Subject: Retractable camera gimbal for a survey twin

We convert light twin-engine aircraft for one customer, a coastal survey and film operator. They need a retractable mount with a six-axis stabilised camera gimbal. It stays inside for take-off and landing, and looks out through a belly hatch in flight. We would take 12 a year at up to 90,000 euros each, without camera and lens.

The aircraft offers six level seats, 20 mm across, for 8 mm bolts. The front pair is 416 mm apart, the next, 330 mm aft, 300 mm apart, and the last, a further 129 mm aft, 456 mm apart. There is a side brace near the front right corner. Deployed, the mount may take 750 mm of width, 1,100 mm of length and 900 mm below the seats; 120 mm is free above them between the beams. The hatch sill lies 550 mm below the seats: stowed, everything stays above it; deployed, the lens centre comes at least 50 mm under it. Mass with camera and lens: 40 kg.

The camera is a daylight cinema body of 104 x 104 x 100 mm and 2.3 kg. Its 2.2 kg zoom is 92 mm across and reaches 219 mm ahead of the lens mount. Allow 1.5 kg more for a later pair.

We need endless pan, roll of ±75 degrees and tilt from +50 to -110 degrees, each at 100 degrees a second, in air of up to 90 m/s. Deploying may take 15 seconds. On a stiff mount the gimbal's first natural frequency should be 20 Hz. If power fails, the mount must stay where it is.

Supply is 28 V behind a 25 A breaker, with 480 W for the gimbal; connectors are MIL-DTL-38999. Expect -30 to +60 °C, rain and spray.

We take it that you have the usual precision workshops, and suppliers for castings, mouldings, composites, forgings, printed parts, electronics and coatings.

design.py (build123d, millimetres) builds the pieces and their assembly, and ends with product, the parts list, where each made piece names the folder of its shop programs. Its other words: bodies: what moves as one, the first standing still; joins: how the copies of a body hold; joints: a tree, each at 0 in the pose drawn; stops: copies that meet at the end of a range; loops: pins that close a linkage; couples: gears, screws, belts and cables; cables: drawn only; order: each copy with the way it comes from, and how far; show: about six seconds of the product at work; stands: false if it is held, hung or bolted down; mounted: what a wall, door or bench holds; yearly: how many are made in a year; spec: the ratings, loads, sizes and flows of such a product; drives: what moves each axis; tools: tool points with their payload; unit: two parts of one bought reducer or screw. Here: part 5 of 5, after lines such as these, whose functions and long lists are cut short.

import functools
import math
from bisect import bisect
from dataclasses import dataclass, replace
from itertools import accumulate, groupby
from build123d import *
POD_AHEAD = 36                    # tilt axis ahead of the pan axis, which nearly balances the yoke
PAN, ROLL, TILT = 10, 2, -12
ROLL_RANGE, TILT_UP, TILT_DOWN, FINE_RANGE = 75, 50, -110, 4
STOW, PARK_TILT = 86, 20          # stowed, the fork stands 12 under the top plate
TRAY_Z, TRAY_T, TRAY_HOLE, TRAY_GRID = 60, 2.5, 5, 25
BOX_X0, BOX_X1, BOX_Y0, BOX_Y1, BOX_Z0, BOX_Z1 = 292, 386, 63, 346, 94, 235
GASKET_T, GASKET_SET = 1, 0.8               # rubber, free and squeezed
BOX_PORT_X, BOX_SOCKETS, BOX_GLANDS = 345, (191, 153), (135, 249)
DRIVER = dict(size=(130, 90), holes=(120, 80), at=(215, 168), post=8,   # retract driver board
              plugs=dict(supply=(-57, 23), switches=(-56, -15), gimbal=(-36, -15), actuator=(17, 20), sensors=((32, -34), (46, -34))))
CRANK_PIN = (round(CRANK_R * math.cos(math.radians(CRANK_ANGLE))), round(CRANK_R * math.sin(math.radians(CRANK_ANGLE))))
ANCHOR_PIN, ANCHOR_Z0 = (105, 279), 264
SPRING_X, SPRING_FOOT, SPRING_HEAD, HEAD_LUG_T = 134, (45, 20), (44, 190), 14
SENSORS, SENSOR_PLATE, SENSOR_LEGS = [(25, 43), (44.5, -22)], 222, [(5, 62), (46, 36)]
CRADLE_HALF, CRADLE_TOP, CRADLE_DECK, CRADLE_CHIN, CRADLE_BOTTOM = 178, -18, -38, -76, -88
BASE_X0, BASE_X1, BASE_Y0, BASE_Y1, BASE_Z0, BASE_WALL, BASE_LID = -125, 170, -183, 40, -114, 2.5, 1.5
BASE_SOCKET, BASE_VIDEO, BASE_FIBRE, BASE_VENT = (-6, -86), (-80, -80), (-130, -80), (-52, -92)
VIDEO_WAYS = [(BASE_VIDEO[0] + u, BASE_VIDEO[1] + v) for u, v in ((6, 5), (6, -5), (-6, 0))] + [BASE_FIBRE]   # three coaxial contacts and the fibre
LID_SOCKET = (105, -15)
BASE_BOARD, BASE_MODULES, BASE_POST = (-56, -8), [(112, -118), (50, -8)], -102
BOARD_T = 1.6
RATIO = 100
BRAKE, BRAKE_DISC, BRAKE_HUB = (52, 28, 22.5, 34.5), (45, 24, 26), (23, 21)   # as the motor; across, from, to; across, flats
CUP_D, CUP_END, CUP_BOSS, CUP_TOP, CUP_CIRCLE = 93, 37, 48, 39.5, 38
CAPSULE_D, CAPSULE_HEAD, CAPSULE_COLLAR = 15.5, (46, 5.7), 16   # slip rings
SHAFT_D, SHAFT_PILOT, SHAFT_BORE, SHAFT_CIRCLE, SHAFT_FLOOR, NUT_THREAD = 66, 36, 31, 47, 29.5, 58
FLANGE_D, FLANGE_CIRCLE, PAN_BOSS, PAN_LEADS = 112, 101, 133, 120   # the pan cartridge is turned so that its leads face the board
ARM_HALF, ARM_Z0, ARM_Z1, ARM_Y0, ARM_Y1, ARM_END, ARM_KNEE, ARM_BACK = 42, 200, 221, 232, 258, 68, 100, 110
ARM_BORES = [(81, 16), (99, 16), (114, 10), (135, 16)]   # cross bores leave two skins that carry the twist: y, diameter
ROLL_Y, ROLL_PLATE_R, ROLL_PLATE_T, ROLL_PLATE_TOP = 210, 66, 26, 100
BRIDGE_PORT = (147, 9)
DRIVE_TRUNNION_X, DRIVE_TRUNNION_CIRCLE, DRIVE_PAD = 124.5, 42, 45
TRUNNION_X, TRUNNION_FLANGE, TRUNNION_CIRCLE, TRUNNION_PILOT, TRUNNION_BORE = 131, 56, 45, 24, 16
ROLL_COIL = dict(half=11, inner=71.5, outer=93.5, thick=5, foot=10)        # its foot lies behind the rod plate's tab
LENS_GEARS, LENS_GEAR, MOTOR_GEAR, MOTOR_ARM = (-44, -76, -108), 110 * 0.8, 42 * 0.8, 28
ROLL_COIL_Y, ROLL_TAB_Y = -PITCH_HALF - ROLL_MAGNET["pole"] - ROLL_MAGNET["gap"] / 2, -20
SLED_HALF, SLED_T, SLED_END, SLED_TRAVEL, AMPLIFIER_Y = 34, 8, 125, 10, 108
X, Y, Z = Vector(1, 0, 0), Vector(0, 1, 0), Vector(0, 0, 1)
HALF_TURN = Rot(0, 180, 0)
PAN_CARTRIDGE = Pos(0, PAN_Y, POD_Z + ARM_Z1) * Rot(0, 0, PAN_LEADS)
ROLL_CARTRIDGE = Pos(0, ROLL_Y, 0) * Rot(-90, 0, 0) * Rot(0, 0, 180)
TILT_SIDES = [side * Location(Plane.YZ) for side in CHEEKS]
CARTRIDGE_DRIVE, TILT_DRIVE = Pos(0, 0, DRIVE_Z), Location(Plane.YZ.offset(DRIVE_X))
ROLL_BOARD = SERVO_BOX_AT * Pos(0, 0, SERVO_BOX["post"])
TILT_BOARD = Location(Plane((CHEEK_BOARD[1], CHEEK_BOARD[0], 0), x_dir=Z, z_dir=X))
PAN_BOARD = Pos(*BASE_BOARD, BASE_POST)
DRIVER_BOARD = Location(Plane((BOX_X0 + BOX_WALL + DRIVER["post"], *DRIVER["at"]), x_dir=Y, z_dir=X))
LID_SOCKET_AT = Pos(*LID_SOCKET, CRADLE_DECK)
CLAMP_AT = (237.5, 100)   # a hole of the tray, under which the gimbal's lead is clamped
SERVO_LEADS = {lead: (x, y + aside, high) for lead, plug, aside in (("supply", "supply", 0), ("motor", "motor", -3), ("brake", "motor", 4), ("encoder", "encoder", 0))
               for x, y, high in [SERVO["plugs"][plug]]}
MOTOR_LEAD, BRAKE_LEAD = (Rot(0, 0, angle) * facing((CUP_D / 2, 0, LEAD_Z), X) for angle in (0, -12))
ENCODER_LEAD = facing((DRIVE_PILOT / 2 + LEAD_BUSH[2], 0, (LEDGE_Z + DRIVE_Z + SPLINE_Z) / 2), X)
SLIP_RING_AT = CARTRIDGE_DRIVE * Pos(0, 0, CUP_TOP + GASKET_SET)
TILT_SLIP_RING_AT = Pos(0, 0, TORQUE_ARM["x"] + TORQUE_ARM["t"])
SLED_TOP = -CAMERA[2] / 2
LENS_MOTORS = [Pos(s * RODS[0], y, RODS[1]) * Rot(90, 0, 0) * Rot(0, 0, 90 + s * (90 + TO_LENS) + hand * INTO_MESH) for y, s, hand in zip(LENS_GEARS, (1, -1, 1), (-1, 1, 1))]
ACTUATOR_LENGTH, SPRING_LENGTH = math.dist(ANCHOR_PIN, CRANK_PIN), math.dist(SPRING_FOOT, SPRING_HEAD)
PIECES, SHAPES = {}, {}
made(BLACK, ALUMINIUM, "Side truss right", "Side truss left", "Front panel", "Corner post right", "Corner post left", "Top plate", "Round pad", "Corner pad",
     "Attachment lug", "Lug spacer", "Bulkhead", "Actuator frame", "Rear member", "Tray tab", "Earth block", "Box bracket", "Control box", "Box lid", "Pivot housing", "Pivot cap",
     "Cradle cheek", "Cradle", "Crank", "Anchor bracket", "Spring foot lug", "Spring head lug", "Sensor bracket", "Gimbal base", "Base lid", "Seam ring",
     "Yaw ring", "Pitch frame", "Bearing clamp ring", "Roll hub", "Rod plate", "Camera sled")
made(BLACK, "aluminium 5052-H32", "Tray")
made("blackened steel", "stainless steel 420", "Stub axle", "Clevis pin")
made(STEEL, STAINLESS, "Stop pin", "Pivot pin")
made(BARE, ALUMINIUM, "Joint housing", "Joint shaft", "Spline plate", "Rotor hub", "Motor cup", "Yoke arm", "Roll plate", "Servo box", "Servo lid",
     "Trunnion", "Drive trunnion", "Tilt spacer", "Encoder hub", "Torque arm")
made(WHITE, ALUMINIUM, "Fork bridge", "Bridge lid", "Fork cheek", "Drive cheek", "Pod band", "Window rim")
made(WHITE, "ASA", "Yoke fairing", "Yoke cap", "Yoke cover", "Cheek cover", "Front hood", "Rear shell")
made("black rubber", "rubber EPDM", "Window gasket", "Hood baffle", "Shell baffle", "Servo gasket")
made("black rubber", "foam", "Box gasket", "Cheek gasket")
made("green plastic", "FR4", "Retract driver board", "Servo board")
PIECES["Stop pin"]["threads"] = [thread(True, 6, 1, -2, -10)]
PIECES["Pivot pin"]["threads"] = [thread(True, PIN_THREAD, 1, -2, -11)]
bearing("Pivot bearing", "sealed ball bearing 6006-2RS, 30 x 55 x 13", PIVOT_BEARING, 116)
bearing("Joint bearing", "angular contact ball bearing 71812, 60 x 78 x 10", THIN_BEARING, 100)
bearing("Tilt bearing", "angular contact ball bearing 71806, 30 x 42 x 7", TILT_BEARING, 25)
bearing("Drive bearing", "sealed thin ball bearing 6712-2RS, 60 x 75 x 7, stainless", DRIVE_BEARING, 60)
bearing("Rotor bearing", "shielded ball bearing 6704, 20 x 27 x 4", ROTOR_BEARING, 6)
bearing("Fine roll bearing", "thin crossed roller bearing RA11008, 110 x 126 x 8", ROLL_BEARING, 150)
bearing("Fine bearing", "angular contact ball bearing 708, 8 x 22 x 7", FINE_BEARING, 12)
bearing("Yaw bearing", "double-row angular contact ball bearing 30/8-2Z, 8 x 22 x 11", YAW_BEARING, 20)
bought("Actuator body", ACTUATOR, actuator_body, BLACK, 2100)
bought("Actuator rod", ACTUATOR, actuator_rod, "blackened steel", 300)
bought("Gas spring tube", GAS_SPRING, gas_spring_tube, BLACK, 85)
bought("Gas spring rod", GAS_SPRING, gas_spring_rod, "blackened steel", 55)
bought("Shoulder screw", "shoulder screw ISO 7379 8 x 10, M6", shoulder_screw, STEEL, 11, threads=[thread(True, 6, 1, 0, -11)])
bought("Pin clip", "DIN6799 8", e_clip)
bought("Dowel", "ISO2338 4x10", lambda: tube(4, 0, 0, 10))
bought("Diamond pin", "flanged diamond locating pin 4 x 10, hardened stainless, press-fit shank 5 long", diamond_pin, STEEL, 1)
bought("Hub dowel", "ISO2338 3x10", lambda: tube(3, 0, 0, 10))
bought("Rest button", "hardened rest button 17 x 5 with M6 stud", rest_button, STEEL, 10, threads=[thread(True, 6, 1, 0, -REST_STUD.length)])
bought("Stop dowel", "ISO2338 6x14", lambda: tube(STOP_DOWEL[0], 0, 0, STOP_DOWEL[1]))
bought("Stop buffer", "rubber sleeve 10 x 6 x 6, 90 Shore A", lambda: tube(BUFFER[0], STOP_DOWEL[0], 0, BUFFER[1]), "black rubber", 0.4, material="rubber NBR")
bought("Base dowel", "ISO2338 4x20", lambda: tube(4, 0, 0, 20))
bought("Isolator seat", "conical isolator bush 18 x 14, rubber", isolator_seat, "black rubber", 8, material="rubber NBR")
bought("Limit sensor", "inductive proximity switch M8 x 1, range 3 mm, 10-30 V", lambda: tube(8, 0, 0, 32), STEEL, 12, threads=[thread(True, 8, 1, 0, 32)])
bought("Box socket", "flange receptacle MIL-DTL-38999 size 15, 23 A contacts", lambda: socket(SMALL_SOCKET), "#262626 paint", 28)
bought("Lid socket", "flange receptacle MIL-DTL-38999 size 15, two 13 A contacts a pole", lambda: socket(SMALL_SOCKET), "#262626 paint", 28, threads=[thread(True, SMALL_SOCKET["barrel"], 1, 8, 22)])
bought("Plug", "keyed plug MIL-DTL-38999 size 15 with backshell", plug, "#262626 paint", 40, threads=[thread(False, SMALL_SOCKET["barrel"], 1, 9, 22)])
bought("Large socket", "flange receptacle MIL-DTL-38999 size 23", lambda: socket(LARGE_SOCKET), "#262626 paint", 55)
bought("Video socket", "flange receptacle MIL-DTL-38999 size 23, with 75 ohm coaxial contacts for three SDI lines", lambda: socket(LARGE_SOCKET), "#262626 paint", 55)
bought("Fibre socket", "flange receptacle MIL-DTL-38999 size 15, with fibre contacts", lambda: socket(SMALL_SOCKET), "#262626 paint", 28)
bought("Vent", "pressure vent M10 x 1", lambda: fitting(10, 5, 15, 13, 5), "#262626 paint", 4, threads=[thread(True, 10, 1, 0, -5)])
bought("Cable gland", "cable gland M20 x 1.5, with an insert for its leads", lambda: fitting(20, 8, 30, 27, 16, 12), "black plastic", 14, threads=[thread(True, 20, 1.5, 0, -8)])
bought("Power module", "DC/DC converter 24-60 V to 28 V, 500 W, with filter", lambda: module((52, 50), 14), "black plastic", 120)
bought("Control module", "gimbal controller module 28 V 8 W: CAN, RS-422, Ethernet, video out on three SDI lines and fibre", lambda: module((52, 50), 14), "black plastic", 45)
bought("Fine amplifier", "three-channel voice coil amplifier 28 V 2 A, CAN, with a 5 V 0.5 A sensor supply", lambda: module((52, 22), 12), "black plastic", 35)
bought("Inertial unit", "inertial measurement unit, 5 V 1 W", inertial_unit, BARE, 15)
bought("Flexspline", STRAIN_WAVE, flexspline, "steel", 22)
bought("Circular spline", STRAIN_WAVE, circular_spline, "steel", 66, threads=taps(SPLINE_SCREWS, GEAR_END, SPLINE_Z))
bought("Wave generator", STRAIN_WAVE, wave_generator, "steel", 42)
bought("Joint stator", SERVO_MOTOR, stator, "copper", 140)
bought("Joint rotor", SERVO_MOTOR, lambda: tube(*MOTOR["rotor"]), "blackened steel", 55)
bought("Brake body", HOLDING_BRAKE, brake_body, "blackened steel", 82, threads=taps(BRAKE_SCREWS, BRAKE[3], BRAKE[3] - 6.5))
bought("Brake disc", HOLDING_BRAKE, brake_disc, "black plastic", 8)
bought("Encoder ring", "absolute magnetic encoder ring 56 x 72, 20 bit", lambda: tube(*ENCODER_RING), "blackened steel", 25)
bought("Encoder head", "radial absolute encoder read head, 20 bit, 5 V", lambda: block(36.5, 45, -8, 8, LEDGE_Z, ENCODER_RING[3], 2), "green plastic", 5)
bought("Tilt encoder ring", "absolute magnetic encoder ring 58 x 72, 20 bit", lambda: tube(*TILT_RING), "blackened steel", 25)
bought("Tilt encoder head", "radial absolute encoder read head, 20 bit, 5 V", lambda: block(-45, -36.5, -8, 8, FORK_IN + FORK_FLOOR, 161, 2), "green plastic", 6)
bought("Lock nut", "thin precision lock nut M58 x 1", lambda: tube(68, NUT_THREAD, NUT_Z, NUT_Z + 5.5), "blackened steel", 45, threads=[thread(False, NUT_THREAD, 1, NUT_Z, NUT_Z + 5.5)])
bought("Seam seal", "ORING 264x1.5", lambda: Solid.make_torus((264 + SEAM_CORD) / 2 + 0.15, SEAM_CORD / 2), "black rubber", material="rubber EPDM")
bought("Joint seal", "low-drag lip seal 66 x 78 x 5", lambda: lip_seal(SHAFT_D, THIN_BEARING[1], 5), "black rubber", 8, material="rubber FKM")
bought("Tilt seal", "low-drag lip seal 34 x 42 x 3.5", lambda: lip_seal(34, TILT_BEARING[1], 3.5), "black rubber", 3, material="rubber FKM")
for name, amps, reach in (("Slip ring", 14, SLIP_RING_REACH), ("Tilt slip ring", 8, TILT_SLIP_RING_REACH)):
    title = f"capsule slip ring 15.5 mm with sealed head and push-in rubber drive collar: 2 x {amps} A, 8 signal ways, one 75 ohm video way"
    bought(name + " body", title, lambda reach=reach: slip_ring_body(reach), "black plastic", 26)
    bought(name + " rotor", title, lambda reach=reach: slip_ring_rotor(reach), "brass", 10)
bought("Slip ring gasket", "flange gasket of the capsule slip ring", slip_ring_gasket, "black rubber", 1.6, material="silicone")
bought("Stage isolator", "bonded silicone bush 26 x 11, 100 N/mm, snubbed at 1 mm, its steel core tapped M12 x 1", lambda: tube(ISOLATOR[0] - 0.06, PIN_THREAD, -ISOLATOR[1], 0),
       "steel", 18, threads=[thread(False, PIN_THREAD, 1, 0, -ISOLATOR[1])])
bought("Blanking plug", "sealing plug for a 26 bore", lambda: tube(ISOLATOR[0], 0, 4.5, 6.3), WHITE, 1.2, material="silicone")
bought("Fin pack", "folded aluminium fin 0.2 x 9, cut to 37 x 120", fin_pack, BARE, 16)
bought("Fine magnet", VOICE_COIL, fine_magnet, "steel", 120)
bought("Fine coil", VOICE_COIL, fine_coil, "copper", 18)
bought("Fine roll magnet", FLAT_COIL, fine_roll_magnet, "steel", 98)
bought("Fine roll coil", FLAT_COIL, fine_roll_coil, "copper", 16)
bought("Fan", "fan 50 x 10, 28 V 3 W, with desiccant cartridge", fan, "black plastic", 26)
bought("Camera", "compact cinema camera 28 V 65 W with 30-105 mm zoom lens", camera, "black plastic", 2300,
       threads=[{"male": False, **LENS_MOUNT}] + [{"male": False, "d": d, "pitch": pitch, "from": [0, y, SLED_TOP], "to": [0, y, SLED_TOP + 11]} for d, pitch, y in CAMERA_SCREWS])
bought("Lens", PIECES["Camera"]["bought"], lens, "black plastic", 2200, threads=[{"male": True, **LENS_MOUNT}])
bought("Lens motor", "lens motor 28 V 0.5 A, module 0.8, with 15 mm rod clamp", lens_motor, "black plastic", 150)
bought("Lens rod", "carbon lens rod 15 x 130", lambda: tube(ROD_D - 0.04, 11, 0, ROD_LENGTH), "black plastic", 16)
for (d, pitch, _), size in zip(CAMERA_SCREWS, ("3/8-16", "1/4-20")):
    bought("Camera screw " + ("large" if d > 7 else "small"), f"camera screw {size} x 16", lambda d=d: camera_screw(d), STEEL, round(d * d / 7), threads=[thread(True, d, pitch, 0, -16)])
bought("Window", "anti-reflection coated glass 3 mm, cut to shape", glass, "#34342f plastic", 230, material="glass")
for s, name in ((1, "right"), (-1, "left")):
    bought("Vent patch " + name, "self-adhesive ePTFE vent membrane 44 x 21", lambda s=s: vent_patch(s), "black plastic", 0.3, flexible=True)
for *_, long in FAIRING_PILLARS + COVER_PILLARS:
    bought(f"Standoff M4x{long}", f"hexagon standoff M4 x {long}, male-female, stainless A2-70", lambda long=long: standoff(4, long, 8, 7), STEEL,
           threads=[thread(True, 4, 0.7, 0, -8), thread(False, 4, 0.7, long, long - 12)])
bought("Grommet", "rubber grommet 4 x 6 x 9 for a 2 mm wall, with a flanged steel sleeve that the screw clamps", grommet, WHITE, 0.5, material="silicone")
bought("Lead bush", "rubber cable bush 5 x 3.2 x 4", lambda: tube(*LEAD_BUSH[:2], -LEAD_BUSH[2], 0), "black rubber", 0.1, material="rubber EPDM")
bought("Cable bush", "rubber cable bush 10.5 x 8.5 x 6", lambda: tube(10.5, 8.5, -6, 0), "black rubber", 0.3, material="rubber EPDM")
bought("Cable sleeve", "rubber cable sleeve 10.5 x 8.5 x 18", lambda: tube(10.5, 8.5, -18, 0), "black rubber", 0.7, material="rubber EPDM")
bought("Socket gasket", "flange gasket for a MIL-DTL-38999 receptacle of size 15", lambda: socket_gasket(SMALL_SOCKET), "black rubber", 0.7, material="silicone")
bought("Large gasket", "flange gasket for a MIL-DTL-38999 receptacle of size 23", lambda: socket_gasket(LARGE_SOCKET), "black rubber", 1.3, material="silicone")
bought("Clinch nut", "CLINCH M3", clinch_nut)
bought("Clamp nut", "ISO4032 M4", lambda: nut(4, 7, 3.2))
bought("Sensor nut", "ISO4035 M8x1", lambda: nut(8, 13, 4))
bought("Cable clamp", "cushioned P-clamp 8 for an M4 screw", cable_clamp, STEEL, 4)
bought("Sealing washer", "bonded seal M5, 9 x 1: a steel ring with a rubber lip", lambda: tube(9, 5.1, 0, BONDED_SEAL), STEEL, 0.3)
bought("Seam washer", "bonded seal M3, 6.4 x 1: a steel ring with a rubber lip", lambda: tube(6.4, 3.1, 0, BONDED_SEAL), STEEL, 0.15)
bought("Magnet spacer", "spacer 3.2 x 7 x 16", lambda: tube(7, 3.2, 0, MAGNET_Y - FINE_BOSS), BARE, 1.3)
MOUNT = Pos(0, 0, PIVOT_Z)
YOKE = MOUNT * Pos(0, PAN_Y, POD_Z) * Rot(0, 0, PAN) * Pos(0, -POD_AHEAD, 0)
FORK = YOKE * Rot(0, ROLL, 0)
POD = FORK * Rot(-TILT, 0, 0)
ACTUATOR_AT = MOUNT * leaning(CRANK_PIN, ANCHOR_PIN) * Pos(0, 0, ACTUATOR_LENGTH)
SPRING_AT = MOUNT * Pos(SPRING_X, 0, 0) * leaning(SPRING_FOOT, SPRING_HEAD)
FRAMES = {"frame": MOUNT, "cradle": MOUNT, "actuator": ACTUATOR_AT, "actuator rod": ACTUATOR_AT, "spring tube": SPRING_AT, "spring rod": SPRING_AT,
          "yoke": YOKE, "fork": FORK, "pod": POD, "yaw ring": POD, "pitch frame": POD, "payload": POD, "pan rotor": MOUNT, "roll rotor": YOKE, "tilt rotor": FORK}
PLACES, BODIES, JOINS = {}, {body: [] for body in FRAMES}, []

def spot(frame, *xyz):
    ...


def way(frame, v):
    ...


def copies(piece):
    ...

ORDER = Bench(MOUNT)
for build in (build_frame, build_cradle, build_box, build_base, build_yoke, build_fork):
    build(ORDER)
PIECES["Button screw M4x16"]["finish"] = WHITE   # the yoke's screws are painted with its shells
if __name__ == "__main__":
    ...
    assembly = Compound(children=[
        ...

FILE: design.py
        *copies("Power module"),  # Power module
        *copies("Control module"),  # Control module
        *copies("Large gasket"),  # Large gasket
        *copies("Large socket"),  # Large socket
        *copies("Video socket"),  # Video socket
        *copies("Fibre socket"),  # Fibre socket
        *copies("Vent"),  # Vent
        *copies("Base dowel"),  # Base dowel
        *copies("Base lid"),  # Base lid
        *copies("Clinch nut"),  # Clinch nut
        *copies("Lid socket"),  # Lid socket
        *copies("Plug"),  # Plug
        *copies("Roll plate"),  # Roll plate
        *copies("Yoke arm"),  # Yoke arm
        *copies("Countersunk screw M5x25"),  # Countersunk screw M5x25
        *copies("Servo box"),  # Servo box
        *copies("Cap screw M3x12"),  # Cap screw M3x12
        *copies("Servo gasket"),  # Servo gasket
        *copies("Servo lid"),  # Servo lid
        *copies("Button screw M3x8"),  # Button screw M3x8
        *copies("Standoff M4x44"),  # Standoff M4x44
        *copies("Standoff M4x55"),  # Standoff M4x55
        *copies("Standoff M4x52"),  # Standoff M4x52
        *copies("Standoff M4x65"),  # Standoff M4x65
        *copies("Yoke cap"),  # Yoke cap
        *copies("Grommet"),  # Grommet
        *copies("Button screw M4x16"),  # Button screw M4x16
        *copies("Yoke fairing"),  # Yoke fairing
        *copies("Yoke cover"),  # Yoke cover
        *copies("Fork bridge"),  # Fork bridge
        *copies("Stop dowel"),  # Stop dowel
        *copies("Stop buffer"),  # Stop buffer
        *copies("Cable sleeve"),  # Cable sleeve
        *copies("Cable bush"),  # Cable bush
        *copies("Bridge lid"),  # Bridge lid
        *copies("Button screw M3x6"),  # Button screw M3x6
        *copies("Pod band"),  # Pod band
        *copies("Fin pack"),  # Fin pack
        *copies("Stage isolator"),  # Stage isolator
        *copies("Pitch frame"),  # Pitch frame
        *copies("Fine roll bearing inner ring"),  # Fine roll bearing inner ring
        *copies("Fine roll bearing outer ring"),  # Fine roll bearing outer ring
        *copies("Bearing clamp ring"),  # Bearing clamp ring
        *copies("Fine roll magnet"),  # Fine roll magnet
        *copies("Fine coil"),  # Fine coil
        *copies("Cap screw M2.5x8"),  # Cap screw M2.5x8
        *copies("Roll hub"),  # Roll hub
        *copies("Rod plate"),  # Rod plate
        *copies("Fine roll coil"),  # Fine roll coil
        *copies("Lens rod"),  # Lens rod
        *copies("Camera sled"),  # Camera sled
        *copies("Cap screw M3x16"),  # Cap screw M3x16
        *copies("Cap screw M4x16"),  # Cap screw M4x16
        *copies("Fine bearing inner ring"),  # Fine bearing inner ring
        *copies("Fine bearing outer ring"),  # Fine bearing outer ring
        *copies("Yaw ring"),  # Yaw ring
        *copies("Pivot pin"),  # Pivot pin
        *copies("Yaw bearing inner ring"),  # Yaw bearing inner ring
        *copies("Yaw bearing outer ring"),  # Yaw bearing outer ring
        *copies("Magnet spacer"),  # Magnet spacer
        *copies("Fine magnet"),  # Fine magnet
        *copies("Cap screw M3x55"),  # Cap screw M3x55
        *copies("Camera"),  # Camera
        *copies("Lens"),  # Lens
        *copies("Camera screw large"),  # Camera screw large
        *copies("Camera screw small"),  # Camera screw small
        *copies("Fine amplifier"),  # Fine amplifier
        *copies("Inertial unit"),  # Inertial unit
        *copies("Lens motor"),  # Lens motor
        *copies("Blanking plug"),  # Blanking plug
        *copies("Fan"),  # Fan
        *copies("Trunnion"),  # Trunnion
        *copies("Drive trunnion"),  # Drive trunnion
        *copies("Hub dowel"),  # Hub dowel
        *copies("Cap screw M3x40"),  # Cap screw M3x40
        *copies("Countersunk screw M4x16"),  # Countersunk screw M4x16
        *copies("Front hood"),  # Front hood
        *copies("Hood baffle"),  # Hood baffle
        *copies("Seam ring"),  # Seam ring
        *copies("Seam seal"),  # Seam seal
        *copies("Vent patch right"),  # Vent patch right
        *copies("Vent patch left"),  # Vent patch left
        *copies("Window rim"),  # Window rim
        *copies("Window gasket"),  # Window gasket
        *copies("Window"),  # Window
        *copies("Rear shell"),  # Rear shell
        *copies("Shell baffle"),  # Shell baffle
        *copies("Seam washer"),  # Seam washer
        *copies("Fork cheek"),  # Fork cheek
        *copies("Tilt bearing inner ring"),  # Tilt bearing inner ring
        *copies("Tilt bearing outer ring"),  # Tilt bearing outer ring
        *copies("Tilt spacer"),  # Tilt spacer
        *copies("Tilt seal"),  # Tilt seal
        *copies("Tilt encoder head"),  # Tilt encoder head
        *copies("Encoder hub"),  # Encoder hub
        *copies("Tilt encoder ring"),  # Tilt encoder ring
        *copies("Countersunk screw M3x12"),  # Countersunk screw M3x12
        *copies("Drive cheek"),  # Drive cheek
        *copies("Drive bearing inner ring"),  # Drive bearing inner ring
        *copies("Drive bearing outer ring"),  # Drive bearing outer ring
        *copies("Torque arm"),  # Torque arm
        *copies("Tilt slip ring rotor"),  # Tilt slip ring rotor
        *copies("Tilt slip ring body"),  # Tilt slip ring body
        *copies("Cheek gasket"),  # Cheek gasket
        *copies("Cheek cover"),  # Cheek cover
    ])


def joint(name, on, moves, frame, at, axis, span=None, kind="hinge", **more):
    return {"name": name, "type": kind, "on": on, "moves": moves, "at": spot(frame, *at), "axis": way(frame, axis), **({"range": span} if span else {}), **more}


def drive(name, by, rated, peak, speed, **more):
    return {"joint": name, "by": by, "rated": rated, "peak": peak, "speed": speed, **more}


def swung(point):
    """Where a point (y, z) of the cradle lies when stowed."""
    return tuple(Vector(point).rotate(Axis.Z, -STOW))[:2]


def on(body, *points, frame=Location()):
    return [(body, Vector(spot(FRAMES[body] * frame, *p))) for p in points]

def cable(d, *legs, finish="black rubber"):
    """It runs straight at its ends and wherever two points in a row share two coordinates, and smoothly in between."""
    stops = [stop for leg in legs for stop in leg]
    chords = [(b - a).normalized() for (_, a), (_, b) in zip(stops, stops[1:])]
    square = [max(abs(chord.dot(Vector(way(FRAMES[body], axis)))) for axis in (X, Y, Z)) > 0.9999 for chord, (body, _) in zip(chords, stops)]
    ways = [chords[0], *(a if p and not q else b if q and not p else (a + b).normalized() for a, b, p, q in zip(chords, chords[1:], square, square[1:])), chords[-1]]
    return {"d": d, "finish": finish, "through": [[body, [round(v, 2) for v in at], [round(v, 4) for v in toward]] for (body, at), toward in zip(stops, ways)]}


def plugged(body, board, at, *heights):
    """Out of a plug of a board, straight up."""
    return on(body, *((*at, BOARD_T + high) for high in (0, *heights)), frame=board)


def gland_run(at, y):
    """From a plug of the driver board, down through a gland of the box."""
    return plugged("frame", DRIVER_BOARD, at, 14) + on("frame", (BOX_PORT_X, y, 104), (BOX_PORT_X, y, BOX_Z0 - 16))


def behind_box(at, dy):
    return gland_run(at, BOX_GLANDS[1] + dy) + on("frame", (324, 249 + dy, 55), (292, 249 + dy, 66), (281, 240 + dy, 98), (263, 222 + dy, 120 + dy), (228, 204 + dy, 124 + dy))


def flat_plug(body, board, lead, *reach):
    """Out of a plug that lies flat on a servo board."""
    x, y, high = SERVO_LEADS[lead]
    return on(body, *((x + math.copysign(out, x), y, BOARD_T + high) for out in (-1, *reach)), frame=board)


def drive_leads(body, drive_at, board, reach, frame=Location(), **ways):
    """From a servo board, by the way given for each lead, through its bush to the stator, the brake or the encoder head."""
    ends = dict(motor=(3, MOTOR_LEAD, 4.6), brake=(2.5, BRAKE_LEAD, (CUP_D - BRAKE[0]) / 2), encoder=(2.5, CARTRIDGE_DRIVE.inverse() * ENCODER_LEAD, 5))
    return [cable(d, flat_plug(body, board, lead, *reach), on(body, *ways[lead], frame=frame), on(body, (0, 0, 9), (0, 0, 1), (0, 0, -deep), frame=drive_at * mouth))
            for lead, (d, mouth, deep) in ends.items() if lead in ways]


def ring_head(body, place, angle, out):
    """Into the rim of a slip ring's head."""
    return on(body, *((CAPSULE_HEAD[0] / 2 + far, 0, CAPSULE_HEAD[1] / 2) for far in (out, 4, 0)), frame=place * Rot(0, 0, angle))


def down_arm(x, s, lane):
    """From the pan slip ring into the arm's first cross bore, out at one side and down along it."""
    y, z, out, turn = ARM_BORES[0][0] + 3.5 - lane / 3, (ARM_Z0 + ARM_Z1) / 2, s * (55 + lane), 13.5 - abs(x)
    return on("yoke", (x, POD_AHEAD, ARM_Z1 + SHAFT_FLOOR), (x, POD_AHEAD, ARM_Z1 + 4.5), (x, 51, z), (x, y - turn, z), (x + turn * s, y, z), (40 * s, y, z), (out, y + 15 + lane, z), (out, 135, z),
              (out, 196, 193), (out + 4 * s, 232, 156))


def from_roll(s):
    """From the roll slip ring through the bridge to the port of one cheek."""
    x, (port_y, port_z) = 2.3 * s, BRIDGE_PORT
    return on("fork", (x, ROLL_Y + SHAFT_FLOOR, 0), (x, 207, 0), (x, 194, 13), (x, 194, 32), (16 * s, 197, 46), (70 * s, 197, 46), (108 * s, 178, 36), (114 * s, 160, 16), (127 * s, port_y, port_z), (141 * s, port_y, port_z))


def amplifier(*points):
    """Places beside the fine amplifier, from its middle."""
    return on("payload", *((x, AMPLIFIER_Y + y, AMPLIFIER_Z) for x, y in points))


# Supply and leads
# Aircraft bus, 28 V 25 A behind its breaker -> upper socket of the box -> retract driver board (25 A fuse, surge diode, stop relay, H bridge 28 V 8 A, brake switch).
# Guarded stop switch, ground interlock and up/down switch -> lower socket. The stop switch and the actuator's overtravel switches lie in series with the relay's coil:
# either cuts the actuator and the gimbal, and all four brakes close.
# Driver board -> rear gland -> actuator (28 V 6 A, brake 0.25 A, potentiometer, overtravel switches) and the two limit sensors.
# Driver board (20 A fuse) -> front gland -> slack loop at the retract axis -> plug on the base lid -> power module (24-60 V in, 28 V 17.8 A out).
# Each servo board has a lead and a plug of its own, and passes nothing on. It gives its motor 5 A peak, reads Hall sensors and encoder, and releases the brake.
# It limits its draw to 2.9 A with brake and logic: peak torque up to 45 degrees a second, full speed up to 22 N m.
# Only pan may draw more: the controller lets it have what roll leaves of their joint 5.8 A, which gives it full speed at 26 N m while roll needs 15.
# The pod draws 6.8 A at most: camera 2.3, voice coils 3 x 0.9 (2 A in 6 ohm), lens motors 3 x 0.5, fan and inertial unit 0.3. With the control module all comes to 15.8 A.
# Power module -> control module -> pan servo board; operator's unit at the large socket.
# Power module -> pan slip ring (12.6 of 14 A) -> arm -> roll servo board, and -> roll slip ring (9.7 of 14 A) -> bridge -> tilt servo board,
# and -> tilt slip ring (6.8 of 8 A) -> fine amplifier -> camera, fan, voice coils and lens motors at 28 V, inertial unit and Hall sensors at 5 V (0.25 of 0.5 A).
# CAN runs in the same leads; no lead is twisted.
# Video: camera -> one 75 ohm way through the three slip rings -> control module -> the video and fibre sockets of the base.
# The screen of the gimbal's lead bonds the base to the box; the aircraft's straps go under the two bond screws of the bulkhead.
# Cable bushes and sleeves are filled with sealant after wiring. The yoke's shells only shed rain and drain at their parting: the roll cartridge and the servo box are sealed.
DRIVER_PLUGS, LEFT_BOARD = DRIVER["plugs"], HALF_TURN * TILT_BOARD
PAN_RING, ROLL_RING, TILT_RING_AT = PAN_CARTRIDGE * SLIP_RING_AT, ROLL_CARTRIDGE * SLIP_RING_AT, TILT_SIDES[0] * TILT_SLIP_RING_AT
CLAMPED, MODULE_TOP = (CLAMP_AT[1] + 12, TRAY_Z - 6), BASE_POST + 14
AMPLIFIER_Z, PAIR = SLED_TOP - SLED_T - 8, ((1, "red rubber"), (-1, "black rubber"))
CABLES = [
    *(cable(5, plugged("frame", DRIVER_BOARD, DRIVER_PLUGS[plug], 18), on("frame", (BOX_PORT_X, 130, z), (BOX_PORT_X, BOX_Y0 + 12 - GASKET_SET, z))) for plug, z in zip(("supply", "switches"), BOX_SOCKETS)),
    cable(8, gland_run(DRIVER_PLUGS["gimbal"], BOX_GLANDS[0]), on("frame", (332, 128, 54), (300, 115, 50), (266, *CLAMPED), (200, *CLAMPED), (156, 106, 66), (118, 84, 90)),
          on("cradle", (0, 30, 108), (0, 0, 72), (0, 0, 46 + GASKET_SET), frame=LID_SOCKET_AT)),
    cable(5, behind_box(DRIVER_PLUGS["actuator"], 0), on("frame", (190, 172, 168), (170, 150, 186)), on("actuator", (90, 8, -62), (45, 0, -50), (28, 0, -50))),
    *(cable(2.5, behind_box(at, dy), on("frame", (222, 172, 118 + dy), (222, 140, 118 + dy), (243, 100, 100), (245, 64 + dy / 2, 72), (246, y + 20, z + 14), (245, y + 10, z), (235, y, z), (230.5, y, z)))
      for at, dy, (y, z) in zip(DRIVER_PLUGS["sensors"][::-1], (4, -4), SENSORS)),
    cable(6, on("cradle", (*LID_SOCKET, CRADLE_DECK - 12 + GASKET_SET), (*LID_SOCKET, -50), (109, -38, -72), (116, -64, -70), (120, -90, -64), (122, -112, -86), (122, -112, MODULE_TOP))),
    cable(4, on("cradle", (BASE_X1 - 12 + GASKET_SET, *BASE_SOCKET), (116, *BASE_SOCKET), (84, -8, -93), (72, -8, -93))),
    cable(4, on("cradle", (98, -98, MODULE_TOP), (98, -98, -86), (90, -82, -69), (70, -47, -69), (64, -30, -86), (64, -30, MODULE_TOP))),
    cable(3, on("cradle", (28, 0, -96.4)), flat_plug("cradle", PAN_BOARD, "supply", 10)[::-1]),
    cable(5, on("cradle", (102, -126, MODULE_TOP), (102, -126, -78), (88, -120, -53)), ring_head("cradle", PAN_RING, -PAN_LEADS, 36)),
    *(cable(d, on("cradle", (x, -26, MODULE_TOP), (x, -26, -76), (x, -46, -52)), ring_head("cradle", PAN_RING, angle - PAN_LEADS, 28)) for d, x, angle in ((3, 44, 42), (2.5, 36, 60))),
    *(cable(2.5, on("cradle", (BASE_X1 - 12 + GASKET_SET, y, z), (153, y, z), (141 - 3 * k, y + 14, -60 - 3 * k), (130 - 4 * k, -44 + 4 * k, -54), (84 - 6 * k, -30 + 7 * k, -54),
                    (66 - 6 * k, -14 + 7 * k, -76), (66 - 6 * k, -14 + 7 * k, MODULE_TOP))) for k, (y, z) in enumerate(VIDEO_WAYS)),
    *drive_leads("cradle", PAN_CARTRIDGE * CARTRIDGE_DRIVE, PAN_BOARD, (10,), motor=[(-117, -4, -85), (-106, -10, -72), (-62, -34, -60)],
                 brake=[(-117, 4, -84), (-104, -1, -68), (-50, -20, -58.5)], encoder=[(-116, -27, -96), (-106, -38, -92), (-60, -42, -86)]),
    cable(3, down_arm(4.6, 1, 6), on("yoke", (80, 258, 120), (78, 267.5, 98)), flat_plug("yoke", ROLL_BOARD, "supply", 10, 22)[::-1]),
    cable(4.5, down_arm(0, 1, 0), on("yoke", (65, 264, 126), (64, 283, 92), (42, 290, 58)), ring_head("yoke", ROLL_RING, 124, 18)),
    cable(2.5, down_arm(-4.6, -1, 0), on("yoke", (-63, 266, 128), (-56, 284, 100), (-38, 290, 58)), ring_head("yoke", ROLL_RING, 56, 18)),
    *drive_leads("yoke", ROLL_CARTRIDGE * CARTRIDGE_DRIVE, ROLL_BOARD, (10, 20), motor=[(-78, 273, 72), (-74, 281, 18)],
                 brake=[(-71, 268, 68), (-76, 273, 8)], encoder=[(-85, 262, 80), (-78, 255, 18)]),
    cable(2.5, on("fork", (0, ROLL_Y + SHAFT_FLOOR, -4), (0, 206, -4), (0, 194, -16), (0, 194, -32), (16, 193, -50), (70, 194, -50), (106, 178, -42), (113, 161, -20), (127, BRIDGE_PORT[0] + 2, -10.5),
                  (142, BRIDGE_PORT[0] + 2, -10.5), (155, 132, -13), (165, 90, -14)), ring_head("fork", TILT_RING_AT, -12, 36)),
    cable(4, from_roll(1), on("fork", (155, 132, 8), (164, 96, 3)), ring_head("fork", TILT_RING_AT, 0, 36)),
    cable(3, from_roll(-1), on("fork", (156, 138, -2), (157, 122, 34), (155.6, 98, 62), frame=HALF_TURN), flat_plug("fork", LEFT_BOARD, "supply", 10)[::-1]),
    *drive_leads("fork", HALF_TURN * TILT_DRIVE, LEFT_BOARD, (10,), HALF_TURN, motor=[(156, 68, -64), (161, 56, -52), (163.5, 68, -16)], brake=[(157, 66, -60), (163, 59, -49), (166, 61, -36), (166, 64, -24)]),
    cable(2, on("fork", (161, -41, 0), (161.5, -41, 0), (168, -39, -8), (168, -30, -24), (168, 0, -36), (168, 34, -30), (168, 62, -22), (158, 100, -8), (152, 136, -8), (142, BRIDGE_PORT[0], -9), (127, BRIDGE_PORT[0], -9),
                (114, 160, -16), (108, 178, -36), (70, 197, -46), (-70, 197, -46), (-108, 178, -36), (-114, 160, -16), (-127, BRIDGE_PORT[0], -9), (-142, BRIDGE_PORT[0], -9)),
          on("fork", (151, 139, 3), (151, 122, -36), (153, 108, -57), frame=HALF_TURN), flat_plug("fork", LEFT_BOARD, "encoder", 7)[::-1]),
    cable(2.5, on("pod", (TRUNNION_X, 0, -4), (TRUNNION_X - 0.5, 0, -4), (118.5, 13, -4), (118.5, 60, -4), (110, 96, 4)), on("payload", (80, 120, 14), (62, 120, 14), (52, 120, 14))),
    cable(4, on("pod", (TRUNNION_X, 0, 0), (TRUNNION_X - 0.5, 0, 0), (118.5, 13, 0), (118.5, 60, 0), (108, 92, -12)), on("payload", (84, 104, -48)), amplifier((46, 0), (22, 0))),
    cable(3, amplifier((22, 10), (40, 10)), on("payload", (64, 118, -48), (66, 118, -28), (56, 118, -16), (52, 118, -16))),
    cable(2, amplifier((16, -15), (16, -24)), on("payload", (26, 66, AMPLIFIER_Z), (41, 52, AMPLIFIER_Z), (34, 44, AMPLIFIER_Z), (32, 44, AMPLIFIER_Z))),
    cable(2, amplifier((22, -8), (44, -8)), on("payload", (70, 70, -40)), on("yaw ring", (82, 28, 0), (84, 19, 14), (92, 16, 21), (98, 16, 21))),
    cable(2, amplifier((22, -4), (46, -4)), on("payload", (66, 80, -30), (66, 50, 40)), on("pitch frame", (44, 22, 63), (29, 17, 65), (21, 16, 74), (21, 16, 81))),
    *(cable(1.5, amplifier((e - 12, -15), (e - 12, -26)), on("payload", (-28, 30, e - 76), (-32, 0, e - 82), (-27, ROLL_COIL_Y, e - 84), (-ROLL_COIL["half"], ROLL_COIL_Y, e - 84)), finish=colour) for e, colour in PAIR),
    *(cable(1.5, amplifier((-22, e), (-44, e)), on("pod", (e - 82, 88, -44), (e - 92, 66, -24), (e - 92, DRIVE_PAD + 10, -24)), finish=colour) for e, colour in PAIR),
    *(cable(2, amplifier((s * 22, dy), (s * 44, dy)), on("payload", (s * 64, 50, -54 + k * 3), (s * 66, 0, -52 + k * 3), (s * 76, -30, -36 + k * 3)),
            on("payload", (4, t * 25, 0), (24, t * 26, 22), (MOTOR_ARM, t * 20, 34), (MOTOR_ARM, t * 14, 34), frame=place))
      for k, (s, t, dy, place) in enumerate(zip((1, -1, 1), (-1, 1, 1), (-12, -10, 5), LENS_MOTORS)))]
STROKE = round(math.dist(ANCHOR_PIN, swung(CRANK_PIN)) - ACTUATOR_LENGTH, 2)
SPRING_STROKE = round(math.dist(SPRING_HEAD, swung(SPRING_FOOT)) - SPRING_LENGTH, 2)
FINE = [-FINE_RANGE, FINE_RANGE]
GEARED = ("pan", "roll", "tilt")
PARKED = {"pan": -PAN, "roll": -ROLL, "tilt": PARK_TILT - TILT}

product = {
    "name": "Retractable aircraft sensor mount with six-axis camera gimbal",
    "yearly": 12,
    "pieces": PIECES,
    "bodies": BODIES,
    "joins": JOINS,
    "joints": [
        joint("retract", "frame", "cradle", MOUNT, (0, 0, 0), -X, [0, STOW], after=PARKED),
        joint("actuator swing", "frame", "actuator", MOUNT, (0, *ANCHOR_PIN), X),
        joint("actuator stroke", "actuator", "actuator rod", ACTUATOR_AT, (0, 0, -120), -Z, [0, STROKE], "slide"),
        joint("spring swing", "frame", "spring rod", MOUNT, (SPRING_X, *SPRING_HEAD), X),
        joint("spring stroke", "spring rod", "spring tube", SPRING_AT, (0, 0, 125), -Z, [0, SPRING_STROKE], "slide"),
        joint("pan", "cradle", "yoke", MOUNT * PAN_CARTRIDGE, (0, 0, 28), Z),
        joint("roll", "yoke", "fork", YOKE * ROLL_CARTRIDGE, (0, 0, 28), Z, [-ROLL_RANGE - ROLL, ROLL_RANGE - ROLL]),
        # The whole range holds ahead. Where pan takes the snout under the base, the controller holds tilt to +45 degrees, or +35 with roll
        joint("tilt", "fork", "pod", FORK, (0, 0, 0), -X, [TILT_DOWN - TILT, TILT_UP - TILT]),
        joint("pan rotor", "cradle", "pan rotor", MOUNT * PAN_CARTRIDGE * CARTRIDGE_DRIVE, (0, 0, 27), Z),
        joint("roll rotor", "yoke", "roll rotor", YOKE * ROLL_CARTRIDGE * CARTRIDGE_DRIVE, (0, 0, 27), Z),
        joint("tilt rotor", "fork", "tilt rotor", FORK * HALF_TURN * TILT_DRIVE, (0, 0, 27), Z),
        joint("fine yaw", "pod", "yaw ring", POD, (0, 0, 0), Z, FINE),
        joint("fine pitch", "yaw ring", "pitch frame", POD, (0, 0, 0), -X, FINE),
        joint("fine roll", "pitch frame", "payload", POD, (0, 0, 0), Y, FINE)],
    "couples": [{"follows": name + " rotor", "drive": name, "ratio": -RATIO, "between": [f"Wave generator-{k}", f"Flexspline-{k}"], "unit": True} for k, name in enumerate(GEARED, 1)],
    "stops": [{"joint": "retract", "at": 0, "between": ["Crank-1", "Rest button-1"]},
              {"joint": "retract", "at": STOW, "between": ["Stop pin-1", "Isolator seat-1"]},
              {"joint": "tilt", "at": TILT_UP - TILT, "between": ["Encoder hub-1", "Stop buffer-4"]},
              {"joint": "tilt", "at": TILT_DOWN - TILT, "between": ["Encoder hub-1", "Stop buffer-3"]}],
    "loops": [{"between": ["actuator rod", "cradle"], "at": spot(MOUNT, 0, *CRANK_PIN), "axis": [1, 0, 0]},
              {"between": ["spring tube", "cradle"], "at": spot(MOUNT, SPRING_X, *SPRING_FOOT), "axis": [1, 0, 0]}],
    "drives": [
        drive("retract", ["Actuator body-1", "Actuator rod-1"], 200, 215, 7.5, brake=True),
        *(drive(name, [f"Joint stator-{k}", f"Joint rotor-{k}"], 28, 45, 100, brake=True) for k, name in enumerate(GEARED, 1)),   # 0.4 and 0.65 N m through 100 : 1 at 70 %
        drive("fine yaw", ["Fine magnet-2", "Fine coil-2"], 0.6, 1.8, 100),
        drive("fine pitch", ["Fine magnet-1", "Fine coil-1"], 0.5, 1.5, 100),
        drive("fine roll", ["Fine roll magnet-1", "Fine roll coil-1"], 0.4, 1.15, 100)],
    "tools": [{"on": "Lens-1", "at": spot(POD, 0, 0, 0), "payload_kg": 1.5}],   # a camera and lens so much heavier than those fitted, slid into balance on the sled
    "cables": CABLES,
    "order": ORDER.steps,
    "show": [{"move": {"tilt": -60, "pan": 50}, "seconds": 1.2},
             {"move": {"pan": -70, "tilt": 10, "roll": 35, "fine yaw": 3, "fine pitch": -3, "fine roll": 3}, "seconds": 1.4},
             {"move": {**PARKED, "fine yaw": 0, "fine pitch": 0, "fine roll": 0}, "seconds": 1},
             {"move": {"retract": STOW}, "seconds": 1.8},
             {"move": {"retract": 0}, "seconds": 1.6},
             {"move": {"pan": 0, "roll": 0, "tilt": 0}, "seconds": 0.6}],
    "stands": False,
    "mounted": ["Round pad-1", "Round pad-2", "Corner pad-1", "Corner pad-2", "Lug spacer-1", "Lug spacer-2"],   # the outer lug takes the installer's side brace
    "spec": {"grams": 40000, "size": [670, 996, 801], "volts": 28, "watts": 480,
             "loads": [{"on": "Pod band-1", "newtons": 330, "way": [0, 1, 0]}, {"joint": "retract", "newton_metres": 200},
                       {"joint": "pan", "newton_metres": 26}, {"joint": "roll", "newton_metres": 15}, {"joint": "tilt", "newton_metres": 21}]},
}
